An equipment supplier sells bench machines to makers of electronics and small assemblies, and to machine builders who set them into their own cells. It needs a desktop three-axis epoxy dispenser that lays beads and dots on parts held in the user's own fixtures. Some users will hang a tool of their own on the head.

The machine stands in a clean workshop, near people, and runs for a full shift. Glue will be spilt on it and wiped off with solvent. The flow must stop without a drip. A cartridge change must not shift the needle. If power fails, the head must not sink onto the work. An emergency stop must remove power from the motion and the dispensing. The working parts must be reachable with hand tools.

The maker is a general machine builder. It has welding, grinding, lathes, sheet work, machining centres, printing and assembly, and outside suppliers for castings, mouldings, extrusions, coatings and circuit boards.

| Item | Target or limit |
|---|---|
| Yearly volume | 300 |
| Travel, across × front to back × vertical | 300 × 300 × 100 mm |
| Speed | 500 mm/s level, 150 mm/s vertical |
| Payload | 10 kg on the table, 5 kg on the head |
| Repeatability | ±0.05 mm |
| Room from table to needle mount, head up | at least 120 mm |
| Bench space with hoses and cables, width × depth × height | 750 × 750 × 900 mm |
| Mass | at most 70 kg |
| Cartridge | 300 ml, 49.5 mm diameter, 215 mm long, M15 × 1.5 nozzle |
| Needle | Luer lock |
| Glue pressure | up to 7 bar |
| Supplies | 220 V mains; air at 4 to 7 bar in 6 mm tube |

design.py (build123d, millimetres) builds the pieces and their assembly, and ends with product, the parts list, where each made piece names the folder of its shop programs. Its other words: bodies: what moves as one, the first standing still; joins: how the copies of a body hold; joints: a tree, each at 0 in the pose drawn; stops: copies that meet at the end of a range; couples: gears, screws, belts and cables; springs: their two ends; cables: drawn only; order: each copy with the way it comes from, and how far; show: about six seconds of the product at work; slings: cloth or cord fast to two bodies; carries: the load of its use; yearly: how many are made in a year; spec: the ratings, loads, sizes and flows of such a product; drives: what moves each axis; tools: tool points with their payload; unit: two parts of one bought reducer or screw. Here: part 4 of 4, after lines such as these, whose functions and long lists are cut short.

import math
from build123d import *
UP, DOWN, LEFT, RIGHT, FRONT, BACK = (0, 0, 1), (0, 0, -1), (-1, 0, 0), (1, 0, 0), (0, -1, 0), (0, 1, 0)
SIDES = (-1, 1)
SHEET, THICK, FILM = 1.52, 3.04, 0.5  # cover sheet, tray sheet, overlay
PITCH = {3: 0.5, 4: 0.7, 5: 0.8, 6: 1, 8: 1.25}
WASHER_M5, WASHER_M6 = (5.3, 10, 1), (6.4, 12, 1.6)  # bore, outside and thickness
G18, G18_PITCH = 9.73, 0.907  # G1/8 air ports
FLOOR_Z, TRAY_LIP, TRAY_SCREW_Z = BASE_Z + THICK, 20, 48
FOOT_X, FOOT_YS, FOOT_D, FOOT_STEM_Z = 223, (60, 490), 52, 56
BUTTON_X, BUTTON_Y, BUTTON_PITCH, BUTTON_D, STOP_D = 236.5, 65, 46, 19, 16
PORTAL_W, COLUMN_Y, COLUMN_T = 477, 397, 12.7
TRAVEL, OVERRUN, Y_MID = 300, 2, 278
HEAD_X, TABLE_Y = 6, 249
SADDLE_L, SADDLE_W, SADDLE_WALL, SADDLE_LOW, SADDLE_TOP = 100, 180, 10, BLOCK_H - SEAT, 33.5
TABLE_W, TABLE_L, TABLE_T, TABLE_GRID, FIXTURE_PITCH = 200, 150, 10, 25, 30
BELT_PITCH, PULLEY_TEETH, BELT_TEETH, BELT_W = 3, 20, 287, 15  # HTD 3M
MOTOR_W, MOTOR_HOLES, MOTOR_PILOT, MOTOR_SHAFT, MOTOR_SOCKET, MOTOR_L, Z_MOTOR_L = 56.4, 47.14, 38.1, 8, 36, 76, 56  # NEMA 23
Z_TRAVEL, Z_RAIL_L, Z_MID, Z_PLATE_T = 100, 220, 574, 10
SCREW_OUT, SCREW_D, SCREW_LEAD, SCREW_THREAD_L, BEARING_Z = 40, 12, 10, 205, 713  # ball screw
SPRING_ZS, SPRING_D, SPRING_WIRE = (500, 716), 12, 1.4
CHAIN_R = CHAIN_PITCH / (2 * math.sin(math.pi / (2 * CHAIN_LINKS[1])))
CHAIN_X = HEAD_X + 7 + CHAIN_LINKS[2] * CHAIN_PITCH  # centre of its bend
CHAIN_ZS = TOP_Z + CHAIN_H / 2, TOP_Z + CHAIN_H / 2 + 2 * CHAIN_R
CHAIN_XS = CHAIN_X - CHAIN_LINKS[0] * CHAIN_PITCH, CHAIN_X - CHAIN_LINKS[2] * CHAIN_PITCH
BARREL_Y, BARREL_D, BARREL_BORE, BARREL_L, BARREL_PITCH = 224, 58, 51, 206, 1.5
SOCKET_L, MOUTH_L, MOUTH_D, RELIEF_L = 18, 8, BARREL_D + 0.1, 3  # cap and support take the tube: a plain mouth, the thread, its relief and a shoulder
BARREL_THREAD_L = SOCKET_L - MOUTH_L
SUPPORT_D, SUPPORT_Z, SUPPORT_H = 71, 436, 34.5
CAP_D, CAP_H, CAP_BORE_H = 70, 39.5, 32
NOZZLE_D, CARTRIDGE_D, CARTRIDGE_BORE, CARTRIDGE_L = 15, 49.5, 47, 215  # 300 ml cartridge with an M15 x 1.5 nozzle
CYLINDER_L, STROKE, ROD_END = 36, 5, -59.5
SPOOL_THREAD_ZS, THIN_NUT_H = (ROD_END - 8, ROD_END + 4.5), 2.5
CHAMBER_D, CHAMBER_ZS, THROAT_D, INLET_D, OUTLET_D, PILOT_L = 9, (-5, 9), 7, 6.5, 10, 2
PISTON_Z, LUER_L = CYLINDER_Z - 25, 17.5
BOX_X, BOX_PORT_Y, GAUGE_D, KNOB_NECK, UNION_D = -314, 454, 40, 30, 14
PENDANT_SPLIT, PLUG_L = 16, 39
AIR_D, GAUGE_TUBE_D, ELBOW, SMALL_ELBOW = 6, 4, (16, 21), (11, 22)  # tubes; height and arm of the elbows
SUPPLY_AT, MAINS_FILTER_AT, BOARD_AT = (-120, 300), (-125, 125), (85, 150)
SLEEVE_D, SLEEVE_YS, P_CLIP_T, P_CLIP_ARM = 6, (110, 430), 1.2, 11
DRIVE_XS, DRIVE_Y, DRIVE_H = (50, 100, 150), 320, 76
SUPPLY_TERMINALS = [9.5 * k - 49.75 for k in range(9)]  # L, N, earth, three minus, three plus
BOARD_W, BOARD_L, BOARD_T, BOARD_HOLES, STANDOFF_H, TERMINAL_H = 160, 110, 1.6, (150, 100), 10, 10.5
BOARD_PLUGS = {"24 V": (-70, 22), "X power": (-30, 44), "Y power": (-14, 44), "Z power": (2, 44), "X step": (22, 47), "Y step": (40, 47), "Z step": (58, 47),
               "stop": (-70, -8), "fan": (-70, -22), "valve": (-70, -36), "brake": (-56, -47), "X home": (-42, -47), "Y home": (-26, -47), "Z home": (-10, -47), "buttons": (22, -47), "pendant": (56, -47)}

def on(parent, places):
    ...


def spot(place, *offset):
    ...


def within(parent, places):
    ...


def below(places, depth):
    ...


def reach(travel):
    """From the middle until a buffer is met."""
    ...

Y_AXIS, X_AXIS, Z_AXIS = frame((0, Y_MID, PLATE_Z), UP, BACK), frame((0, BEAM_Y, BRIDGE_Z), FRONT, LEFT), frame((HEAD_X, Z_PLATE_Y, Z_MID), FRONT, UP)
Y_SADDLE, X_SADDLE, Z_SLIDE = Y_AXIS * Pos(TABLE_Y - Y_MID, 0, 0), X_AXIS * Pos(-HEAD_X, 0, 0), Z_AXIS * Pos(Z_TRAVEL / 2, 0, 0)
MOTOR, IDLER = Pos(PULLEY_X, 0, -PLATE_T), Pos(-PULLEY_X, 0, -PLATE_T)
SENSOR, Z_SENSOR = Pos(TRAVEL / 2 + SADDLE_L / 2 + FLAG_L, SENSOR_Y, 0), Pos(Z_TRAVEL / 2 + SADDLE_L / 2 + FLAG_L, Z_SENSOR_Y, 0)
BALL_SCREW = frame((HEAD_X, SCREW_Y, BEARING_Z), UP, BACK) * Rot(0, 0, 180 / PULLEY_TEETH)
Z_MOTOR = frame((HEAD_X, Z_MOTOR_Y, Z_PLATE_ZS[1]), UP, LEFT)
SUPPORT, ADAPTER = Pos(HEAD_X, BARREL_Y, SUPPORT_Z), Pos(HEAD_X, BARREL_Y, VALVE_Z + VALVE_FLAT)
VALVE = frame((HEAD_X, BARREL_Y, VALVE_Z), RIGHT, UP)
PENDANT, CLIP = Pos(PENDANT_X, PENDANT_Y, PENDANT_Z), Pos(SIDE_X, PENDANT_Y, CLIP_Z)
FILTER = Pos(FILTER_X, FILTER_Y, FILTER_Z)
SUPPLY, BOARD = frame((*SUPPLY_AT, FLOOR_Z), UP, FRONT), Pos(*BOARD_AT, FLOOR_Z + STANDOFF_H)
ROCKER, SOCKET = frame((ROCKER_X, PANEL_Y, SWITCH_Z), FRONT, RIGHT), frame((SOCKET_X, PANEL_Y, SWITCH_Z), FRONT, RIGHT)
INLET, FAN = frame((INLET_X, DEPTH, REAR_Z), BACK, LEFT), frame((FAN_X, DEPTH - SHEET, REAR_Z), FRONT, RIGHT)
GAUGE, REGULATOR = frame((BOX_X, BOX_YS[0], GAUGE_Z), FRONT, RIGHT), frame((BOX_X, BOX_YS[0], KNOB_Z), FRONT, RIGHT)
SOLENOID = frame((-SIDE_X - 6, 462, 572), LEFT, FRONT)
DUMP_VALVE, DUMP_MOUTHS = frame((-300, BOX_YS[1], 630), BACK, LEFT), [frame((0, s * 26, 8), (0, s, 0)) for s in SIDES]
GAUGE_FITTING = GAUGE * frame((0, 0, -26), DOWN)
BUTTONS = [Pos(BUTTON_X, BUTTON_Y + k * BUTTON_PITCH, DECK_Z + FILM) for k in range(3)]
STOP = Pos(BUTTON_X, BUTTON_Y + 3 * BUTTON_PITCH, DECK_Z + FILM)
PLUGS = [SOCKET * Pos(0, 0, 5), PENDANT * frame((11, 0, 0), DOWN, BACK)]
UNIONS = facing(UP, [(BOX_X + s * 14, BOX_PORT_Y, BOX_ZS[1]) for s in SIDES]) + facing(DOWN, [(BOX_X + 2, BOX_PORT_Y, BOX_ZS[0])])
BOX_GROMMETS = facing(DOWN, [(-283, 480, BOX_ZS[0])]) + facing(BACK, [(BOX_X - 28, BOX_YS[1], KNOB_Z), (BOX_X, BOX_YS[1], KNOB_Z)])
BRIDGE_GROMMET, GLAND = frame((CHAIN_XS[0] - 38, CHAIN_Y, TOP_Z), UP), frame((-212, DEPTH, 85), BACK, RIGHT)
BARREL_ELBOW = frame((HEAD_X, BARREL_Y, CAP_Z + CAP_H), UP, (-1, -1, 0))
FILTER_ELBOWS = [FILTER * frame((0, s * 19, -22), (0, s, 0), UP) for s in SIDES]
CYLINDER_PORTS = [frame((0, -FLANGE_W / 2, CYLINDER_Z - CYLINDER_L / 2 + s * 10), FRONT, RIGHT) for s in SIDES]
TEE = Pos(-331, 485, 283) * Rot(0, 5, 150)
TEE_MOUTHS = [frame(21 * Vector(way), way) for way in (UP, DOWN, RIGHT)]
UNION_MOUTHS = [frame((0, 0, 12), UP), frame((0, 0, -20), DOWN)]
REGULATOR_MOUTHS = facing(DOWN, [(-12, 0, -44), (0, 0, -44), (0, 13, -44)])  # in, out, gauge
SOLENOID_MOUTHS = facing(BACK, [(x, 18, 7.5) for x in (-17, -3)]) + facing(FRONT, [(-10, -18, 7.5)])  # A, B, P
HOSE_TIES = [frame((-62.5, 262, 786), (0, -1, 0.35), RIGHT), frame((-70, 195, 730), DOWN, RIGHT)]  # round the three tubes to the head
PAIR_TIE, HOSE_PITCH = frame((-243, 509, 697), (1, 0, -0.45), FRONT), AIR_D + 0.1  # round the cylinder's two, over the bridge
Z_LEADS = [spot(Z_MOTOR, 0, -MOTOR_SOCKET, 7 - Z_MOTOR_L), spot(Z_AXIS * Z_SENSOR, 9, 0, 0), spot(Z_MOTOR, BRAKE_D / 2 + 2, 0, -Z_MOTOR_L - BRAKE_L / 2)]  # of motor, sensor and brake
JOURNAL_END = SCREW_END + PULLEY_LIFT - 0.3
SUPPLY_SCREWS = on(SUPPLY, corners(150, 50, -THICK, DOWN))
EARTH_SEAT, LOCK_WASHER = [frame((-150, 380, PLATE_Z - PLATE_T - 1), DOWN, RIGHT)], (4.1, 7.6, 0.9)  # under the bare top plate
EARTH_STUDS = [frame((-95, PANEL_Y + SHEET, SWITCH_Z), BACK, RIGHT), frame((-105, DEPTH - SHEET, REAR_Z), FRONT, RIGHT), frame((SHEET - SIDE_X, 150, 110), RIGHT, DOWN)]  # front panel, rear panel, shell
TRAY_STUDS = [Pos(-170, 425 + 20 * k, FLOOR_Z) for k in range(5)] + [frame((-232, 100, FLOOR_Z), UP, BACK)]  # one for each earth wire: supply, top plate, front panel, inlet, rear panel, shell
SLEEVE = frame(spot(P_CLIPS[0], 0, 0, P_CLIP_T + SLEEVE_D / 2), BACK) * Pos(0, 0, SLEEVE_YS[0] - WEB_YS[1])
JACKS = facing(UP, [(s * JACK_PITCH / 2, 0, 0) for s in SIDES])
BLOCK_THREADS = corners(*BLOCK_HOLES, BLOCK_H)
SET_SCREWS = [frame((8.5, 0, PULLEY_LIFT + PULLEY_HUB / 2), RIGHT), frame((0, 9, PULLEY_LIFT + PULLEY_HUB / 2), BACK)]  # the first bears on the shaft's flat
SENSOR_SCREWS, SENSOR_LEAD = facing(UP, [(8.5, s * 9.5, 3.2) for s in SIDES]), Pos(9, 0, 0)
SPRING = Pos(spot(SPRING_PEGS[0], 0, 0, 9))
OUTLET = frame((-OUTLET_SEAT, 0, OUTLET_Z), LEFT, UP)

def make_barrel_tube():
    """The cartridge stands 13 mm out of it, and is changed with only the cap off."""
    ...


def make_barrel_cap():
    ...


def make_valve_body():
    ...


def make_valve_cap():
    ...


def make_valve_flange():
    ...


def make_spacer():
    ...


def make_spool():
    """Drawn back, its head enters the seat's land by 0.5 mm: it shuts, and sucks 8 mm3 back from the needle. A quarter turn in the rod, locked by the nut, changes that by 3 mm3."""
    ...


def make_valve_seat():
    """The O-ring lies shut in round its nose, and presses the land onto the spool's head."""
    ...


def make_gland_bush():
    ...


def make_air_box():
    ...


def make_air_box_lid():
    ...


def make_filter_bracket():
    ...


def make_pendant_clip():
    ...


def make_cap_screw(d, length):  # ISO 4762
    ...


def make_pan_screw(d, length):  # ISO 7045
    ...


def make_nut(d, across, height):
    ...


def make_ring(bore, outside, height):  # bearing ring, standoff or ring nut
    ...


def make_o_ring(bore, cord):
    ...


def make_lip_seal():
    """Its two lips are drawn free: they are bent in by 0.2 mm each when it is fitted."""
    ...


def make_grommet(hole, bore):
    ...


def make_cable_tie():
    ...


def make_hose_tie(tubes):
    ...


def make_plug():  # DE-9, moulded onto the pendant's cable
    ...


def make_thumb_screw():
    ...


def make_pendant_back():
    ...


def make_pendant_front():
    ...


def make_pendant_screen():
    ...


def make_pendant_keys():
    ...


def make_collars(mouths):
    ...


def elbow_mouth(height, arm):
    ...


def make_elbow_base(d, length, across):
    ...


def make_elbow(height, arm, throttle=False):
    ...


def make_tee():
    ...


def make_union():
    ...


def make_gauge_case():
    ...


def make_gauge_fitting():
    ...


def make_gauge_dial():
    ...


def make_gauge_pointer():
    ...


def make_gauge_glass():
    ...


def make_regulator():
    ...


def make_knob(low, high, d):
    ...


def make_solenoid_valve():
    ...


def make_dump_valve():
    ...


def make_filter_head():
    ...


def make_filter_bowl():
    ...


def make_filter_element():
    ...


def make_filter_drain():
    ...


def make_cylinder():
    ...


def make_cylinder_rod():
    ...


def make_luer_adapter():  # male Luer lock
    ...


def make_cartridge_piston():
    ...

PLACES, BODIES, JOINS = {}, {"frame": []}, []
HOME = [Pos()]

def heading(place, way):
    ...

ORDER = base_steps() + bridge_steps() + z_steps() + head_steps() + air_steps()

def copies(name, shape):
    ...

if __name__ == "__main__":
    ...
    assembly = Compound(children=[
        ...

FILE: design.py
        *copies("Cartridge piston", make_cartridge_piston()),  # Cartridge piston
        *copies("Barrel tube", make_barrel_tube()),  # Barrel tube
        *copies("Barrel O-ring", make_o_ring(55, 1.5)),  # Barrel O-ring
        *copies("Barrel cap", make_barrel_cap()),  # Barrel cap
        *copies("Elbow base", make_elbow_base(G18, 6, 12)),  # Elbow base
        *copies("Elbow", make_elbow(*ELBOW)),  # Elbow
        *copies("Elbow collar", make_collars([elbow_mouth(*ELBOW)])),  # Elbow collar
        *copies("Valve body", make_valve_body()),  # Valve body
        *copies("Rod seal", make_lip_seal()),  # Rod seal
        *copies("Seat O-ring", make_o_ring(THROAT_D, 1.5)),  # Seat O-ring
        *copies("Gland bush", make_gland_bush()),  # Gland bush
        *copies("Valve flange", make_valve_flange()),  # Valve flange
        *copies("Black screw M4x16", make_cap_screw(4, 16)),  # Black screw M4x16
        *copies("Valve seat", make_valve_seat()),  # Valve seat
        *copies("Air cylinder", make_cylinder()),  # Air cylinder
        *copies("Cylinder rod", make_cylinder_rod()),  # Cylinder rod
        *copies("Spool", make_spool()),  # Spool
        *copies("Thin nut M5", make_nut(5, 8, THIN_NUT_H)),  # Thin nut M5
        *copies("Small elbow base", make_elbow_base(5, 3.5, 8)),  # Small elbow base
        *copies("Small elbow", make_elbow(*SMALL_ELBOW, throttle=True)),  # Small elbow
        *copies("Small elbow collar", make_collars([elbow_mouth(*SMALL_ELBOW)])),  # Small elbow collar
        *copies("Spacer", make_spacer()),  # Spacer
        *copies("Black screw M4x60", make_cap_screw(4, 60)),  # Black screw M4x60
        *copies("Valve cap", make_valve_cap()),  # Valve cap
        *copies("Black screw M4x25", make_cap_screw(4, 25)),  # Black screw M4x25
        *copies("Outlet O-ring", make_o_ring(6, 1.5)),  # Outlet O-ring
        *copies("Luer adapter", make_luer_adapter()),  # Luer adapter
        *copies("Inlet O-ring", make_o_ring(9, 1.5)),  # Inlet O-ring
        *copies("Cap screw M3x30", make_cap_screw(3, 30)),  # Cap screw M3x30
        *copies("Cable tie", make_cable_tie()),  # Cable tie
        *copies("Hose tie", make_hose_tie(3)),  # Hose tie
        *copies("Small hose tie", make_hose_tie(2)),  # Small hose tie
        *copies("Air box", make_air_box()),  # Air box
        *copies("Standoff", make_ring(3, 4.2, 6)),  # Standoff
        *copies("Union", make_union()),  # Union
        *copies("Union collars", make_collars(UNION_MOUTHS)),  # Union collars
        *copies("Union nut", make_nut(UNION_D, 17, 4)),  # Union nut
        *copies("Grommet", make_grommet(12, 8)),  # Grommet
        *copies("Gauge", make_gauge_case()),  # Gauge
        *copies("Gauge dial", make_gauge_dial()),  # Gauge dial
        *copies("Gauge pointer", make_gauge_pointer()),  # Gauge pointer
        *copies("Gauge glass", make_gauge_glass()),  # Gauge glass
        *copies("Gauge nut", make_ring(GAUGE_D, 46, 5)),  # Gauge nut
        *copies("Gauge fitting", make_gauge_fitting()),  # Gauge fitting
        *copies("Regulator", make_regulator()),  # Regulator
        *copies("Regulator knob", make_knob(16, 53, 29)),  # Regulator knob
        *copies("Regulator nut", make_nut(KNOB_NECK, 38, 7)),  # Regulator nut
        *copies("Solenoid valve", make_solenoid_valve()),  # Solenoid valve
        *copies("Pan screw M3x20", make_pan_screw(3, 20)),  # Pan screw M3x20
        *copies("Air box lid", make_air_box_lid()),  # Air box lid
        *copies("Dump valve", make_dump_valve()),  # Dump valve
        *copies("Filter bracket", make_filter_bracket()),  # Filter bracket
        *copies("Filter head", make_filter_head()),  # Filter head
        *copies("Filter knob", make_knob(12, 46, 27)),  # Filter knob
        *copies("Filter element", make_filter_element()),  # Filter element
        *copies("Filter bowl", make_filter_bowl()),  # Filter bowl
        *copies("Filter drain", make_filter_drain()),  # Filter drain
        *copies("Filter nut", make_ring(KNOB_NECK, 36, 9)),  # Filter nut
        *copies("Tee", make_tee()),  # Tee
        *copies("Tee collars", make_collars(TEE_MOUTHS)),  # Tee collars
        *copies("Pendant clip", make_pendant_clip()),  # Pendant clip
        *copies("Pendant back", make_pendant_back()),  # Pendant back
        *copies("Pendant front", make_pendant_front()),  # Pendant front
        *copies("Pendant screen", make_pendant_screen()),  # Pendant screen
        *copies("Pendant keys", make_pendant_keys()),  # Pendant keys
        *copies("Plug", make_plug()),  # Plug

        *copies("Thumb screw", make_thumb_screw()),  # Thumb screw
    ])


# Electrics
# Mains, 220 V, 2 A: inlet with a T4A fuse in the live core, two-pole rocker, filter, supply. Live and neutral run in a sleeve, clipped to the left web, and end in insulated locking receptacles.
# Earth: one wire to a terminal and one terminal to a stud. The inlet's wire has its own stud in the tray; five more bond the supply, both panels, the shell and the bare top plate, which the deck is screwed to.
# 24 V, 14.6 A, from the supply: the control board, and through its 10 A fuse and stop relay the three stepper drives (2.8 A a phase, 2 A each from the rail), the valve and the brake.
# 5 V, 0.5 A, from the board's converter: processor, step, direction and enable lines, home sensors, pendant.
# X, Y and Z motors: one drive each, four-core cable; X up the left column, Z up the column and through the drag chain. No encoders.
# Z brake, 24 V, 0.29 A, shut by its springs: the board's brake output, fused 0.5 A, by a two-core lead beside the Z motor's.
# X, Y and Z home sensors: three-core leads to the board's home inputs, along the motors' ways. Start, pause and origin: two-core leads to the button inputs.
# Stop button, two closed contacts, four-core lead: the first feeds the relays' coils, and so cuts drives, valve and brake. The second goes to the processor, and by itself disables the drives and blocks the step, valve and brake lines.
# After a stop only the origin button brings the power back: the processor sees that the motor rail is dead, charges it through 10 ohms, and then closes the relay.
# Fan, 24 V, 0.08 A: the board's fan socket. Solenoid valve, 24 V, 0.12 A: the valve output, fused 0.25 A, through the rear gland. Pendant: RS-232, through the DE-9 socket.
# Plugs on the board, alike only where their pins are: supply MSTB 2-way, drives' power VH 2, steps XH 4, homes XH 3, stop XH 5, buttons XH 6, valve XH 2, brake PH 2, pendant PH 4, fan KK 2.
# Air, 4 to 7 bar: the tee feeds the filter-regulator, the solenoid valve and the valve's cylinder, which two throttles slow; and the box's regulator, the hand valve that shuts off and vents the barrel, and the barrel.
def laid(body, radius, *corners_):
    """A way along straight runs, with rounded corners."""
    points = [Vector(p) for p in corners_]
    ways = [(b - a).normalized() for a, b in zip(points, points[1:])]
    through = [(points[0], ways[0])]
    for p, a, b in zip(points[1:], ways, ways[1:]):
        lead = radius * math.tan(math.radians(a.get_angle(b)) / 2)
        through += [(p - a * lead, a), (p + b * lead, b)]
    through.append((points[-1], ways[-1]))
    return [[body, [round(c, 2) for c in p], [round(c, 3) for c in w]] for k, (p, w) in enumerate(through) if k == 0 or (p - through[k - 1][0]).length > 1.5]


def hung(body, start, *points_and_end):
    """A free loop through points, which sets out along start and arrives along the last argument."""
    *points, end = [Vector(p) for p in points_and_end]
    ways = [Vector(start)] + [(b - a).normalized() + (c - b).normalized() for a, b, c in zip(points, points[1:], points[2:])] + [end]
    return [[body, [round(c, 2) for c in p], [round(c, 3) for c in w.normalized()]] for p, w in zip(points, ways)]


def cable(d, finish, through):
    return {"d": d, "finish": finish, "through": through}


def wire(d, finish, *corners_):
    return cable(d, finish, laid("frame", 3.3 * d, *corners_))


def rise(plug, z, shift=0, mouth=0):
    """From a socket on the board, or from its mouth so far over it, up to the height z."""
    x, y, top = spot(BOARD, BOARD_PLUGS[plug][0] + shift, BOARD_PLUGS[plug][1], BOARD_T + mouth)
    return (x, y, top), (x, y, z)


def terminal(k):
    """The last two points of a wire that enters the supply's terminal k."""
    return spot(SUPPLY, 122, SUPPLY_TERMINALS[k], 15), spot(SUPPLY, 107.5, SUPPLY_TERMINALS[k], 15)


def climb(lane, top):
    """Across the base, through the left column's foot and up behind its cover."""
    x = -PORTAL_W / 2 - COLUMN_T - 5.3
    return (-150, lane - 25, 140), (-205, lane, 112), (x, lane, 112), (x, lane, 260), (x, top, 560)


def through_chain(y):
    middle = sum(CHAIN_ZS) / 2
    return [["frame", [CHAIN_XS[0] + 10, y, CHAIN_ZS[0]], list(RIGHT)], ["frame", [CHAIN_X - TRAVEL / 4 - 10, y, CHAIN_ZS[0]], list(RIGHT)], ["carriage", [CHAIN_X, y, CHAIN_ZS[0]], list(RIGHT)],
            ["carriage", [CHAIN_X + CHAIN_R, y, middle], list(UP)], ["carriage", [CHAIN_X, y, CHAIN_ZS[1]], list(LEFT)]]


def over_hood(y, x):
    """An air tube from the chain's moving end along the hood and over its peg."""
    return hung("carriage", LEFT, (HEAD_X - 20, y, CHAIN_ZS[1]), (x - 1, y - 28, 779), (x, 400, 757), (x, 318, 761), (0, -1, 0.35))


def tied(tie, lane):
    """Where a tube passes through a tie, and its direction there."""
    return spot(tie, lane * HOSE_PITCH, 0, 0), heading(tie, UP)


def looped(body, start, *stretches):
    """Free loops one after the other; each stretch ends in a point and a direction."""
    way = []
    for stretch in stretches:
        way += hung(body, start[1], start[0], *stretch)[bool(way):]
        start = stretch[-2:]
    return way


def cables():
    black, grey, clear, drive_z = "black rubber", "grey plastic", "clear", FLOOR_Z + DRIVE_H
    gap, (fx, fy), (sx, _, sz) = -PORTAL_W / 2 - COLUMN_T - 5.3, MAINS_FILTER_AT, spot(SLEEVE)
    out = []
    for s, colour, k in ((-1, "brown plastic", 0), (1, "blue plastic", 1)):  # live to L, neutral to N
        tab = spot(INLET, 7 * s, 3, -32)
        out += [wire(2.5, colour, tab, (tab[0], 490, tab[2]), (sx, SLEEVE_YS[1] + 20, sz + 1.27 * s), (sx, SLEEVE_YS[0] - 20, sz + 1.27 * s), spot(ROCKER, 6 * s, 5, -50), spot(ROCKER, 6 * s, 5, -28)),
                wire(2.5, colour, spot(ROCKER, 6 * s, -5, -28), spot(ROCKER, 6 * s, -5, -40), (fx + 10 * s, fy - 40, FLOOR_Z + 16), (fx + 10 * s, fy - 28, FLOOR_Z + 16)),
                wire(2.5, colour, (fx + 10 * s, fy + 28, FLOOR_Z + 16), (fx + 10 * s, fy + 38, FLOOR_Z + 16), *terminal(k))]
    earth, way_in = "#8fb020 plastic", terminal(2)[0]
    lugs, (front, rear, shell) = ([spot(stud, 16, 0, WASHER_M6[2] + 2.6) for stud in studs] for studs in (TRAY_STUDS, EARTH_STUDS))
    plate, pin = spot(EARTH_SEAT[0], 16, 0, 1.6), spot(INLET, 0, 7, -32)
    for panel, lug, x in ((front, lugs[2], -56), (rear, lugs[4], -70)):
        out.append(wire(2.5, earth, panel, (x, *panel[1:]), (x, lug[1], panel[2]), (x, *lug[1:]), lug))
    out += [wire(2.5, earth, plate, (-105, *plate[1:]), (-105, plate[1], 100), (-105, lugs[1][1], 100), (-105, *lugs[1][1:]), lugs[1]),
            wire(2.5, earth, pin, (pin[0], lugs[3][1], pin[2]), (-128, lugs[3][1], pin[2]), (-128, *lugs[3][1:]), lugs[3]),
            wire(2.5, earth, lugs[0], (-130, *lugs[0][1:]), (-130, lugs[0][1], 85), (way_in[0], 400, 85), (way_in[0], 170, 85), (way_in[0], 170, way_in[2]), terminal(2)[1]),
            wire(2.5, earth, lugs[5], (lugs[5][0], 280, lugs[5][2]), (-245, 280, 70), (*shell[:2], 70), shell)]  # with slack for drawing the shell out
    for k, colour, shift in ((5, black, -2.5), (6, "red plastic", 2.5)):
        end = terminal(k)[1]
        out.append(wire(3, colour, *rise("24 V", 82, shift, TERMINAL_H), (end[0] + 25, 172, 82), (end[0], 172, end[2]), end))
    for axis, x in zip("XYZ", DRIVE_XS):
        out += [wire(4.5, black, *rise(axis + " power", 142), (x, DRIVE_Y - 17, 142), (x, DRIVE_Y - 17, drive_z)), wire(4, grey, *rise(axis + " step", 133), (x, DRIVE_Y - 37, 133), (x, DRIVE_Y - 37, drive_z))]
    from_drive = [((x, DRIVE_Y + 25, drive_z), (x, DRIVE_Y + 25, 140)) for x in DRIVE_XS]
    x_socket, y_socket = (spot(axis * MOTOR, 0, -MOTOR_SOCKET, 7 - MOTOR_L) for axis in (X_AXIS, Y_AXIS))
    z_socket, z_home, z_brake = Z_LEADS
    x_home, y_home = (spot(axis * SENSOR * SENSOR_LEAD) for axis in (X_AXIS, Y_AXIS))
    gx, gy, gz = spot(BRIDGE_GROMMET)
    out += [wire(5, black, *from_drive[0], (DRIVE_XS[0], 409, 140), *climb(434, x_socket[1]), (gap, x_socket[1], 648), (*x_socket[:2], 648), x_socket),
            wire(5, black, *from_drive[1], (DRIVE_XS[1], y_socket[1], 140), (DRIVE_XS[1], *y_socket[1:]), y_socket),
            cable(5, black, laid("frame", 16.5, *from_drive[2], (DRIVE_XS[2], 423, 140), *climb(448, gy - 2), (gap, gy - 2, 634), (gx, gy - 2, 648), (gx, gy - 2, 698), (gx + 40, 529, CHAIN_ZS[0] + 1))[:-1]
                  + through_chain(529) + laid("carriage", 16.5, (HEAD_X, 529, CHAIN_ZS[1]), (HEAD_X - 38, 529, CHAIN_ZS[1]), (HEAD_X - 38, 529, 735), (HEAD_X, 486, z_socket[2]), z_socket)),
            wire(3, grey, *rise("X home", 138), (-20, 200, 148), (-20, 416, 148), *climb(441, 508), (gap, 508, 634), (x_home[0], 508, 634), (x_home[0], 508, x_home[2]), x_home),
            wire(3, grey, *rise("Y home", 128), (y_home[0], 200, 128), (*y_home[:2], 128), y_home),
            cable(3, grey, laid("frame", 10, *rise("Z home", 152), (-10, 200, 152), (-10, 430, 152), *climb(455, gy + 4), (gap, gy + 4, 630), (gx, gy + 4, 645), (gx, gy + 4, 690), (gx + 40, 533.3, CHAIN_ZS[0] + 1))[:-1]
                  + through_chain(533.3) + laid("carriage", 10, (HEAD_X, 533.3, CHAIN_ZS[1]), (z_home[0] - 10, 533.3, CHAIN_ZS[1]), (z_home[0] - 10, 533.3, 725), (z_home[0], 486, z_home[2]), z_home)),
            cable(3, black, laid("frame", 10, *rise("brake", 122), (-30, 200, 122), (-30, 437, 122), *climb(462, gy + 8), (gap, gy + 8, 638), (gx - 4.5, gy + 1.5, 648), (gx - 4.5, gy + 1.5, 694), (gx + 40, 536.6, CHAIN_ZS[0] + 1))[:-1]
                  + through_chain(536.6) + laid("carriage", 10, (HEAD_X, 536.6, CHAIN_ZS[1]), (z_home[0] - 10, 536.6, CHAIN_ZS[1]), (z_home[0] - 10, 536.6, 721), (z_home[0], 486, z_home[2] - 3.2),
                                                (z_home[0], 461, z_home[2] - 3.2), (z_home[0] - 10, 448, z_brake[2]), (z_home[0] - 10, *z_brake[1:]), z_brake))]
    for k, button in enumerate(BUTTONS):
        x, y, z = spot(button, 0, 0, -30)
        out.append(wire(3, grey, *rise("buttons", 100, 5 * k - 5), (175, 100 + 15 * k, 100), (x, 100 + 15 * k, 100), (x, y, 130), (x, y, z)))
    x, y, z = spot(STOP, 0, 0, -30)
    fan, socket, coil = spot(FAN, 0, -29.3, 25), spot(SOCKET, 0, 0, -12), spot(SOLENOID, 35, -9, 7.5)
    out.append(wire(4, "red plastic", *rise("stop", 92), (175, 170, 92), (x, 170, 92), (x, y, 130), (x, y, z)))
    out += [wire(4, grey, *rise("pendant", socket[2]), (socket[0], 65, socket[2]), socket),
            wire(2.5, black, *rise("fan", 98), (22, 240, 98), (22, 400, 98), (fan[0], 470, fan[2]), fan),
            cable(5, black, laid("frame", 16.5, *rise("valve", 88), (-45, 160, 88), (-45, 430, 88), (GLAND.position.X, 505, 85), spot(GLAND, 0, 0, 22))
                  + hung("frame", (-0.3, 1, 0.1), (-216, 590, 87), (-262, 602, 108), (-320, 565, 132), (-356, 540, 112), (-374, 515, 106), (-358, 502, 135), (-318, 505, 166), (-301, 505, 212),
                         (-298, 495, 275), (-276, 480, 346), (-287, 480, 412), spot(BOX_GROMMETS[0], 0, 0, 8), spot(BOX_GROMMETS[0], 0, 0, -8), UP) + hung("frame", UP, (coil[0], coil[1], coil[2] - 8), coil, UP)),
            cable(6, "#e2702a plastic", hung("frame", FRONT, spot(PLUGS[0], 0, 0, PLUG_L), (156, -48, 60), (184, -54, 42), (218, -38, 31), (240, 5, 22), (257, 70, 10), (262, 160, 17), (271, 240, 34), (274, 350, 41), (274, 418, 35),
                                               (272, 490, 9), (250, 560, 4), (218, 596, 4), (192, 574, 6), (215, 545, 10), (255, 515, 16), (274, 492, 44), (289, 470, 95), (294, 464, 168), (288, 464, 254), spot(PLUGS[1], 0, 0, PLUG_L), UP))]

    def mouth(place, *offset):
        return spot(place, *offset), heading(place, DOWN)

    def tube(finish, start, *rest, d=AIR_D):
        return cable(d, finish, hung("frame", -Vector(start[1]), start[0], *rest))

    top, low = ([mouth(union * m) for union in UNIONS] for m in UNION_MOUTHS)
    ports = [mouth(VALVE * port * elbow_mouth(*SMALL_ELBOW)) for port in CYLINDER_PORTS]
    outlet, inlet = (mouth(port * elbow_mouth(*ELBOW)) for port in FILTER_ELBOWS)
    tee, regulator, solenoid = ([mouth(place * m) for m in mouths] for place, mouths in ((TEE, TEE_MOUTHS), (REGULATOR, REGULATOR_MOUTHS), (SOLENOID, SOLENOID_MOUTHS)))
    for k, (finish, union, y, x, lane, port) in enumerate(((black, top[1], 510, -50, 280, ports[0]), (clear, top[0], 516.5, -56.5, 273, ports[1]))):
        out.append(cable(AIR_D, finish, looped("frame", (union[0], UP), [((union[0][0] - 300) / 2, 470, 728), (-290, y - 15, 726), *tied(PAIR_TIE, 0.5 - k)], [(-203, y, 683), (1, 0, -0.15)])
                         + through_chain(y) + over_hood(y, x)
                         + looped("slide", tied(HOSE_TIES[0], 1 - k), [(x - 12, 222, 790), (x - 19, 198, 764), *tied(HOSE_TIES[1], -k)],
                                  [(x - 18, 207, 700), (x - 12, 236, 676), (-52, lane - 2, 643), (-52, lane, 600), (-52, lane, 523), (-58, lane - 4, 471), (port[0][0] + 10, 260, 440), *port])))
    barrel, dump = mouth(BARREL_ELBOW * elbow_mouth(*ELBOW)), [mouth(DUMP_VALVE * m) for m in DUMP_MOUTHS]
    out += [tube(clear, regulator[1], spot(BOX_GROMMETS[2], 0, 0, -8), spot(BOX_GROMMETS[2], 0, 0, 6), (-308, 538, 556), *dump[0]),
            cable(AIR_D, clear, hung("frame", UP, dump[1][0], (-290, 524, 686), (-262, 532, 698), (-225, 527, 695), (-195, 523, 682), (1, 0, -0.2)) + through_chain(523) + over_hood(523, -63)
                  + looped("slide", tied(HOSE_TIES[0], -1), [(-66, 226, 781), (-63, 202, 760), *tied(HOSE_TIES[1], 1)], [(-42, 189, 703), *barrel])),
            tube(clear, solenoid[0], *low[1]), tube(clear, solenoid[1], *low[0]), tube(clear, low[2], *solenoid[2]),
            tube(clear, regulator[2], (BOX_X, 480, 578), *mouth(GAUGE_FITTING * Pos(0, 0, 22)), d=GAUGE_TUBE_D),
            tube(clear, outlet, (-303, 422, 296), (-311, 440, 380), *top[2]),
            tube(clear, inlet, (-314, 486, 200), spot(TEE, 0, 0, -45), tee[1][0], tee[0][0], spot(TEE, 0, 0, 45), (-319, 492, 381), (-325, 525, 462), (-340, 548, 505), spot(BOX_GROMMETS[1], 0, 0, 12), spot(BOX_GROMMETS[1], 0, 0, -8), *regulator[0])]
    return out


ALUMINIUM, STEEL, STAINLESS, FREE_STAINLESS = "aluminium 6061-T6", "steel DC01", "stainless steel 304", "stainless steel 303"
GOLD, WHITE, BLUE, ORANGE = "#c4843a anodised aluminium", "#dfe4ea paint", "#2474b8", "#e2702a plastic"


def made(material, finish, names, **words):
    return {name: {"folder": name.lower().replace(" ", "_"), "material": material, "finish": finish, **words} for name in names.split(", ")}


def bought(name, *parts, **words):
    """A unit as sold. A part is (piece, material, finish, grams, threads...)."""
    return {piece: {"bought": name, "material": material, "finish": finish, "grams": grams, **({"threads": sum(threads, [])} if threads else {}), **words} for piece, material, finish, grams, *threads in parts}


def thread(male, d, length, places, pitch=None):
    return [{"male": male, "d": d, "pitch": pitch or PITCH[d], "from": spot(p), "to": spot(p, 0, 0, -length)} for p in places]


def level(z):
    return [Pos(0, 0, z)]


def standard():
    norms = {"Cap screw": "ISO4762", "Black screw": "ISO4762", "Hex screw": "ISO4017", "Button screw": "ISO7380", "Pan screw": "ISO7045", "Set screw": "ISO4026", "Nut": "ISO4032", "Thin nut": "ISO4035", "Nyloc nut": "ISO10511",
             "Washer": "ISO7089", "Clinch nut": "CLINCH"}
    pieces = {name: {"bought": f"{norms[kind]} {size}", "finish": "blackened steel" if kind in ("Black screw", "Set screw") else "zinc steel"}
              for name in PLACES for kind, _, size in [name.rpartition(" ")] if kind in norms and size[0] == "M"}
    others = {"Dowel": "ISO2338 6x20", "Small dowel": "ISO2338 4x10", "Lock nut": "ISO4035 M10x1", "Standoff": "STANDOFF M3x6", "Cable gland": "GLAND M12", "Idler inner ring": "BEARING 695", "Idler outer ring": "BEARING 695"}
    rings = {"Seat O-ring": "7x1.5", "Inlet O-ring": "9x1.5", "Outlet O-ring": "6x1.5", "Face O-ring": "16x1.5", "Spigot O-ring": "26x2", "Barrel O-ring": "55x1.5"}  # EPDM bears amines and ketones
    return {**pieces, **{name: {"bought": norm} for name, norm in others.items()}, **{name: {"bought": "ORING " + size, "material": "rubber EPDM"} for name, size in rings.items()}}


def slide_joint(name, carrier, mover, place, sign, travel, *pairs):
    """A slide with its two stops; place is its axis' frame and the saddle's, and pairs are what meets at each end."""
    axis, offset = place[0], within(place[0], place[1:])[0].position.X
    ends = {s: round(sign * (s * reach(travel) - offset), 2) for s in SIDES}
    joint = {"name": name, "type": "slide", "on": carrier, "moves": mover, "at": spot(place[1], 0, 0, 4), "axis": heading(axis, (sign, 0, 0)), "range": sorted(ends.values())}
    return joint, [{"joint": name, "at": ends[s], "between": pair} for s, pair in zip(SIDES, pairs)]


def spins(name, carrier, place):
    return {"name": name, "type": "hinge", "on": carrier, "moves": name, "at": spot(place, 0, 0, 10), "axis": heading(place, UP)}


SLIDES = [slide_joint("Y", "frame", "table", (Y_AXIS, Y_SADDLE), 1, TRAVEL, ["Saddle-1", "Buffer-1"], ["Saddle-1", "Buffer-2"]),
          slide_joint("X", "frame", "carriage", (X_AXIS, X_SADDLE), -1, TRAVEL, ["Saddle-2", "Buffer-3"], ["Saddle-2", "Buffer-4"]),
          slide_joint("Z", "carriage", "slide", (Z_AXIS, Z_SLIDE), 1, Z_TRAVEL, ["Buffer-6", "Stop block-5"], ["Z slide-1", "Buffer-5"])]
BELT_RATIO = 360 / (PULLEY_TEETH * BELT_PITCH)

product = {
    "name": "Desktop three-axis epoxy dispenser",
    "yearly": 300,
    "pieces": {
        **made(STEEL, WHITE, "Base tray, Base shell, Rear panel, Left column cover, Right column cover, Bridge cover, Bridge roof, Bridge hatch, Hood wrap, Hood back, Left hood side, Right hood side, Air box, Air box lid, Pendant clip"),
        **made(STEEL, BLUE + " paint", "Front panel"),
        **made(STEEL, "zinc steel", "Flag, Chain arm, Clamp plate, Filter bracket"),
        **made(STAINLESS, "brushed stainless steel", "Deck, Y cover, Skirt, Front bracket, Rear bracket"),
        **made(ALUMINIUM, "aluminium", "Base web, Top plate, Beam, Saddle, Belt clamp, Idler plate, Tension block, Stop block, Z plate, Z slide, Nut bracket, Bearing housing, Bearing cap, Motor plate, Z foot"),
        **made(ALUMINIUM, GOLD, "Column, End block, Table, Lower plate, Tool plate, Valve body, Valve cap, Valve flange, Spacer"),
        **made(ALUMINIUM, GOLD, "Barrel support", threads=thread(False, BARREL_D, BARREL_THREAD_L - RELIEF_L, level(SUPPORT_H - MOUTH_L), BARREL_PITCH)),
        **made(ALUMINIUM, GOLD, "Barrel tube", threads=thread(True, BARREL_D, BARREL_THREAD_L, level(BARREL_THREAD_L) + level(BARREL_L), BARREL_PITCH)),
        **made(ALUMINIUM, GOLD, "Barrel cap", threads=thread(False, BARREL_D, BARREL_THREAD_L - RELIEF_L, level(SOCKET_L - RELIEF_L), BARREL_PITCH) + thread(False, G18, CAP_H - CAP_BORE_H, level(CAP_H), G18_PITCH)),
        **made(FREE_STAINLESS, "stainless steel", "Idler sleeve, Collar, Adapter"),
        **made("alloy steel 42CrMo4", "blackened steel", "Idler axle"),
        **made(FREE_STAINLESS, "stainless steel", "Spool", threads=thread(True, 5, SPOOL_THREAD_ZS[1] - SPOOL_THREAD_ZS[0], level(SPOOL_THREAD_ZS[1]))),
        **made("PTFE", "white plastic", "Valve seat, Gland bush"),
        **made("PET", BLUE + " plastic", "Button overlay"),
        **made("FR4", "green plastic", "Control board"),
        **standard(),
        **bought("levelling foot 52, M10 x 40", ("Foot", "steel", "chrome", 85, thread(True, 10, FOOT_STEM_Z - 24, level(FOOT_STEM_Z), 1.5)), ("Foot pad", "rubber", "black rubber", 13)),
        **bought("hexagon weld nut M10, DIN 929", ("Weld nut", "mild steel S235", "grey steel", 9, thread(False, 10, 9.15, level(8), 1.5))),
        **bought("weld stud M4 x 10, ISO 13918 PT, steel 4.8, copper plated", ("Weld stud", "mild steel S235", "copper plated steel", 0.88, thread(True, 4, 8, level(10)))),
        **bought("profile rail miniature 15, 420 long", ("Rail", "bearing steel", "ground steel", 445)),
        **bought("profile rail miniature 15, 220 long", ("Z rail", "bearing steel", "ground steel", 233)),
        **bought("ball carriage miniature 15, standard, 4.61 kN", ("Guide block", "bearing steel", "ground steel", 59, thread(False, 3, 4, BLOCK_THREADS))),
        **bought("polyurethane buffer 10 x 10, 90 Shore A, stud M4 x 6", ("Buffer", "tpu", "black rubber", 2, thread(True, 4, 6, HOME))),
        **bought("NEMA stepper motor 23, 56 x 76, D shaft 8, 1.9 N m, 2.8 A", ("Motor", "laminated steel", "black paint", 1020), ("Motor shaft", "steel", "ground steel", 30)),
        **bought("NEMA stepper motor 23, 56 x 56, D shaft 8, 1.2 N m, 2.8 A, with spring-applied brake 0.6 N m, 24 V 7 W", ("Z motor", "laminated steel", "black paint", 680),
                 ("Z brake", "steel", "zinc steel", 150), ("Z motor shaft", "steel", "ground steel", 25)),
        **bought("timing pulley HTD 3M, 20 teeth, 15 mm belt, bore 8", ("Pulley", "aluminium", "aluminium", 13, thread(False, 4, 5, SET_SCREWS))),
        **bought("timing pulley HTD 3M, 20 teeth, 9 mm belt, bore 8", ("Z pulley", "aluminium", "aluminium", 10, thread(False, 4, 5, SET_SCREWS))),
        **bought("idler pulley HTD 3M, 20 teeth, 15 mm belt, for 695 bearings", ("Idler wheel", "aluminium", "aluminium", 6)),
        **bought("timing belt HTD 3M, 15 wide, endless, 861 long, 287 teeth", ("Belt", "rubber", "black rubber", 28), flexible=True),
        **bought("timing belt HTD 3M, 9 wide, endless, 270 long, 90 teeth", ("Z belt", "rubber", "black rubber", 5.3), flexible=True),
        **bought("shaft circlip DIN 471 5 x 0.6, groove 4.8 x 0.7", ("Circlip", "spring steel", "blackened steel", 0.1), flexible=True),
        **bought("ball screw and nut 12 x 10, thread 205 long", ("Ball screw", "bearing steel", "bright steel", 192, thread(True, SCREW_D, SCREW_THREAD_L, HOME, SCREW_LEAD), thread(True, 10, 13, level(JOURNAL_END), 1)),
                 ("Ball nut", "bearing steel", "grey steel", 137, thread(False, SCREW_D, 40, level(10), SCREW_LEAD))),
        **bought("extension spring, wire 1.4, outer 12, 125 coils, free length 195, with hooks", ("Balance spring", "spring steel", "zinc steel", 51)),
        **bought("angular contact ball bearing 7000, 10 x 26 x 8, for back-to-back pairs", ("Screw inner ring", "bearing steel", "ground steel", 6), ("Screw outer ring", "bearing steel", "ground steel", 13)),
        **bought("slotted optical sensor 5 V, 5 mm slot, NPN", ("Home sensor", "pbt", "black plastic", 4)),
        **bought("drag chain 17 x 32, pitch 20, bend radius 50, 30 links with end brackets", ("Drag chain", "pa6", "#1c1e24 plastic", 150), flexible=True),
        **bought("enclosed power supply 24 V 350 W, 14.6 A, 215 x 115 x 30", ("Power supply", "aluminium", "aluminium", 760, thread(False, 4, 4, within(SUPPLY, below(SUPPLY_SCREWS, THICK))))),
        **bought("two-phase stepper driver 20 to 50 V, 4.2 A, microstepping", ("Stepper drive", "aluminium", "black paint", 280)),
        **bought("mains filter 250 V 6 A", ("Mains filter", "steel", "zinc steel", 65)),
        **bought("spring lock washer M4, DIN 127 B, 4.1 x 7.6 x 0.9", ("Lock washer", "spring steel", "zinc steel", 0.2)),
        **bought("ring terminal M4, 1.5 mm2, for the earth wire", ("Earth terminal", "copper", "zinc steel", 1.2)),
        **bought("IEC appliance inlet C14, 10 A, with fuse T4A, screwed, 4.8 mm tabs", ("Mains inlet", "pa6", "black plastic", 18)),
        **bought("axial fan 60 x 60 x 25, 24 V 2 W, 38 m3/h", ("Fan", "pbt", "black plastic", 64)),
        **bought("hexagon standoff M3 x 10, male and female", ("Board pillar", "brass", "brass", 2, thread(True, 3, 6, HOME), thread(False, 3, 6, level(STANDOFF_H)))),
        **bought("jack post M3 x 5, male and female", ("Jack post", "brass", "chrome", 1, thread(True, 3, 6, HOME), thread(False, 3, 4.5, level(5)))),
        **bought("gland lock nut M12 x 1.5", ("Gland nut", "pa6", "grey plastic", 1, thread(False, 12, 5, level(5), 1.5))),
        **bought("mains switch with red lamp, two poles, 16 A 250 V, for a 28.5 x 22 cut-out", ("Rocker housing", "pa66", "black plastic", 9), ("Rocker", "pc", "#a01820 plastic", 3)),
        **bought("metal push button 19 mm, flush, momentary, 24 V 2 A", ("Push button", "stainless steel", "stainless steel", 18, thread(True, BUTTON_D, 12, HOME, 1))),
        **bought("panel nut M19 x 1", ("Button nut", "brass", "chrome", 3, thread(False, BUTTON_D, 3, level(3), 1))),
        **bought("emergency stop 16 mm, turn to release, 2 NC, 24 V 3 A", ("Stop switch", "pa66", "#e8a818 plastic", 12, thread(True, STOP_D, 10, HOME, 1)), ("Stop head", "pc", "#b01c24 plastic", 5)),
        **bought("panel nut M16 x 1", ("Stop nut", "pa66", "black plastic", 1, thread(False, STOP_D, 4, level(4), 1))),
        **bought("D-sub socket DE-9, female, panel, M3 inserts", ("Pendant socket", "steel", "zinc steel", 8, thread(False, 3, 3, below(JACKS, SHEET)))),
        **bought("D-sub plug DE-9, moulded on the pendant's cable", ("Plug", "pvc", ORANGE, 18)),
        **bought("D-sub thumb screw M3 x 16", ("Thumb screw", "steel", ORANGE, 2, thread(True, 3, 6, level(-10)))),
        **bought("teach pendant with screen and keypad, 5 V, RS-232", ("Pendant back", "abs", ORANGE, 190, thread(False, 3, 5, within(PENDANT, on(PLUGS[1], JACKS)))), ("Pendant front", "abs", "#26282c plastic", 110),
                 ("Pendant screen", "glass", "#707880 plastic", 25), ("Pendant keys", "pet", "#85888c plastic", 12)),
        **bought("open cable grommet, groove 12, bore 8", ("Grommet", "rubber", "black rubber", 0.6)),
        **bought("open cable grommet, groove 20, bore 15", ("Large grommet", "rubber", "black rubber", 1.5)),
        **bought("cable tie 2.5 x 100, nylon, 80 N", ("Cable tie", "pa66", "white plastic", 0.3), flexible=True),
        **bought("cable tie 2.5 x 80, nylon, 80 N", ("Hose tie", "pa66", "white plastic", 0.2), flexible=True),
        **bought("cable tie 2.5 x 60, nylon, 80 N", ("Small hose tie", "pa66", "white plastic", 0.15), flexible=True),
        **bought("nylon P-clip 6 mm, 10 wide, M4, black", ("P-clip", "pa6", "black plastic", 0.65), flexible=True),
        **bought("PVC insulating sleeving 5.2 x 0.4, 320 long", ("Mains sleeve", "pvc", "black plastic", 3), flexible=True),
        **bought("push-in elbow G1/8, 6 mm line", ("Elbow base", "brass", "chrome", 7, thread(True, G18, 6, HOME, G18_PITCH)), ("Elbow", "pbt", "black plastic", 4), ("Elbow collar", "acetal", "#2a50b0 plastic", 0.3)),
        **bought("push-in elbow M5 with meter-out throttle, 6 mm line", ("Small elbow base", "brass", "chrome", 2, thread(True, 5, 3.5, HOME)), ("Small elbow", "pbt", "black plastic", 5), ("Small elbow collar", "acetal", "#2a50b0 plastic", 0.3)),
        **bought("push-in tee, 6 mm line", ("Tee", "pbt", "black plastic", 8), ("Tee collars", "acetal", "#2a50b0 plastic", 0.9)),
        **bought("push-in bulkhead union M14 x 1, 6 mm line", ("Union", "brass", "brass", 22, thread(True, UNION_D, 10, HOME, 1)), ("Union collars", "acetal", "#2a50b0 plastic", 0.6)),
        **bought("panel nut M14 x 1", ("Union nut", "brass", "brass", 3, thread(False, UNION_D, 4, level(4), 1))),
        **bought("pressure gauge 40 with bezel, 0 to 1 MPa, back entry G1/8", ("Gauge", "steel", "chrome", 55, thread(True, GAUGE_D, 12, HOME, 1), thread(True, G18, 10, level(-24), G18_PITCH)), ("Gauge dial", "aluminium", "white paint", 2),
                 ("Gauge pointer", "aluminium", "black paint", 0.2), ("Gauge glass", "pc", "clear", 2)),
        **bought("ring nut M40 x 1", ("Gauge nut", "acetal", "black plastic", 3, thread(False, GAUGE_D, 5, level(5), 1))),
        **bought("push-in fitting, female G1/8, 4 mm line", ("Gauge fitting", "brass", "chrome", 12, thread(False, G18, 8, level(8), G18_PITCH))),
        **bought("3/2 hand valve, shuts off and vents, push-in, 6 mm line", ("Dump valve", "pbt", "black plastic", 24)),
        **bought("relieving air regulator 0.05 to 0.85 MPa, M30 neck, push-in ports 6 mm, gauge port 4 mm", ("Regulator", "aluminium", "#c4c0b4 paint", 170, thread(True, KNOB_NECK, 16, level(16), 1.5)), ("Regulator knob", "acetal", "#85858a plastic", 14)),
        **bought("panel nut M30 x 1.5", ("Regulator nut", "acetal", "#c4c0b4 plastic", 7, thread(False, KNOB_NECK, 7, level(7), 1.5))),
        **bought("5/2 solenoid valve 24 V 2.8 W with push-in ports", ("Solenoid valve", "aluminium", "aluminium", 95)),
        **bought("air filter-regulator G1/8 with gauge, 0.05 to 0.85 MPa", ("Filter head", "aluminium", "black paint", 190, thread(True, KNOB_NECK, 12, level(12), 1.5), thread(False, G18, 8, within(FILTER, FILTER_ELBOWS), G18_PITCH)),
                 ("Filter knob", "acetal", "black plastic", 12), ("Filter element", "bronze", "brass", 10), ("Filter bowl", "pc", "clear", 12), ("Filter drain", "brass", "chrome", 3)),
        **bought("ring nut M30 x 1.5", ("Filter nut", "acetal", "#a01c28 plastic", 4, thread(False, KNOB_NECK, 9, level(9), 1.5))),
        **bought("compact air cylinder SDA type with magnet, bore 25, stroke 5, double acting", ("Air cylinder", "aluminium", "#d0d4da paint", 105, thread(False, 5, 4, CYLINDER_PORTS)), ("Cylinder rod", "steel", "chrome", 30, thread(False, 5, 10, level(ROD_END)))),
        **bought("spring-energised PTFE rod seal 6 x 12 x 4", ("Rod seal", "ptfe", "white plastic", 0.6), flexible=True),
        **bought("Luer lock needle adapter M6", ("Luer adapter", "stainless steel", "stainless steel", 8, thread(True, 6, 7, HOME))),
        **bought("glue cartridge 300 ml, nozzle M15 x 1.5", ("Cartridge", "hdpe", "white plastic", 42, thread(True, NOZZLE_D, 18, HOME, 1.5)), ("Cartridge piston", "hdpe", "white plastic", 6)),
    },
    "bodies": BODIES,
    "joins": JOINS,
    "joints": [*[joint for joint, _ in SLIDES], {"name": "valve", "type": "slide", "on": "slide", "moves": "spool", "at": spot(VALVE), "axis": RIGHT, "range": [0, STROKE]},
               spins("Y rotor", "frame", Y_AXIS * MOTOR), spins("Y idler", "frame", Y_AXIS * IDLER), spins("X rotor", "frame", X_AXIS * MOTOR), spins("X idler", "frame", X_AXIS * IDLER),
               spins("Z screw", "carriage", BALL_SCREW), spins("Z rotor", "carriage", Z_MOTOR)],
    "stops": [stop for _, stops in SLIDES for stop in stops] + [{"joint": "valve", "at": end, "between": ["Cylinder rod-1", "Air cylinder-1"]} for end in (0, STROKE)],
    "couples": [{"follows": "Y rotor", "drive": "Y", "ratio": -BELT_RATIO, "between": ["Pulley-1", "Belt clamp-1"], "belt": "Belt-1"},
                {"follows": "Y idler", "drive": "Y rotor", "ratio": 1, "between": ["Idler wheel-1", "Pulley-1"], "belt": "Belt-1"},
                {"follows": "X rotor", "drive": "X", "ratio": BELT_RATIO, "between": ["Pulley-2", "Belt clamp-2"], "belt": "Belt-2"},
                {"follows": "X idler", "drive": "X rotor", "ratio": 1, "between": ["Idler wheel-2", "Pulley-2"], "belt": "Belt-2"},
                {"follows": "Z screw", "drive": "Z", "ratio": -360 / SCREW_LEAD, "between": ["Ball screw-1", "Ball nut-1"], "unit": True},
                {"follows": "Z rotor", "drive": "Z screw", "ratio": 1, "between": ["Z pulley-2", "Z pulley-1"], "belt": "Z belt-1"}],
    # Rated is what a stepper pulls at full speed on 24 V, peak what it holds; the cylinder's figures are for 5 bar.
    # Without power the brake holds Z: head and payload, 93 N, put 0.15 N m on its 0.6. The spring only eases the motor's work.
    "drives": [{"joint": "Y", "by": ["Motor-1", "Motor shaft-1"], "rated": 65, "peak": 190, "speed": 500}, {"joint": "X", "by": ["Motor-2", "Motor shaft-2"], "rated": 65, "peak": 190, "speed": 500},
               {"joint": "Z", "by": ["Z motor-1", "Z motor shaft-1"], "rated": 220, "peak": 670, "speed": 150, "brake": True},
               {"joint": "valve", "by": ["Air cylinder-1", "Cylinder rod-1"], "rated": 200, "peak": 245, "speed": 100}],
    "tools": [{"on": "Luer adapter-1", "at": spot(VALVE * OUTLET, 0, 0, LUER_L), "payload_kg": 5}, {"on": "Table-1", "at": spot(Y_SADDLE, 0, 0, SADDLE_TOP + TABLE_T), "payload_kg": 10}],
    "carries": [{"on": ["Table-1"], "newtons": 100}],
    "slings": [["Drag chain-1", "frame", "carriage"]],  # it rolls on its hinges
    "springs": [{"copy": "Balance spring-1", "from": ["carriage", spot(SPRING, 0, 0, SPRING_ZS[1] - SPRING_ZS[0])], "to": ["slide", spot(SPRING)]}],
    "cables": cables(),
    "order": ORDER,
    "show": [{"move": {"X": -110, "Y": 30}, "seconds": 0.7}, {"move": {"Z": -Z_TRAVEL}, "seconds": 0.7}, {"move": {"valve": STROKE}, "seconds": 0.15},
             {"move": {"X": 45}, "seconds": 0.8}, {"move": {"Y": -80}, "seconds": 0.6}, {"move": {"X": -110}, "seconds": 0.8}, {"move": {"Y": 30}, "seconds": 0.6},
             {"move": {"valve": 0}, "seconds": 0.15}, {"move": {"Z": 0}, "seconds": 0.7}, {"move": {"X": 0, "Y": -120}, "seconds": 0.7}, {"move": {"Y": 0}, "seconds": 0.6}],
    "spec": {"grams": 60000, "volts": 220, "watts": 350, "loads": [{"in": "Barrel tube-1", "bar": 7}],
             "flows": [{"of": "epoxy", "bar": 7, "in": spot(ADAPTER, 0, 0, 10), "out": spot(VALVE * OUTLET, 0, 0, LUER_L - 2), "open": {"valve": STROKE}, "shut": {"valve": 0}, "bore": 1}]},
}
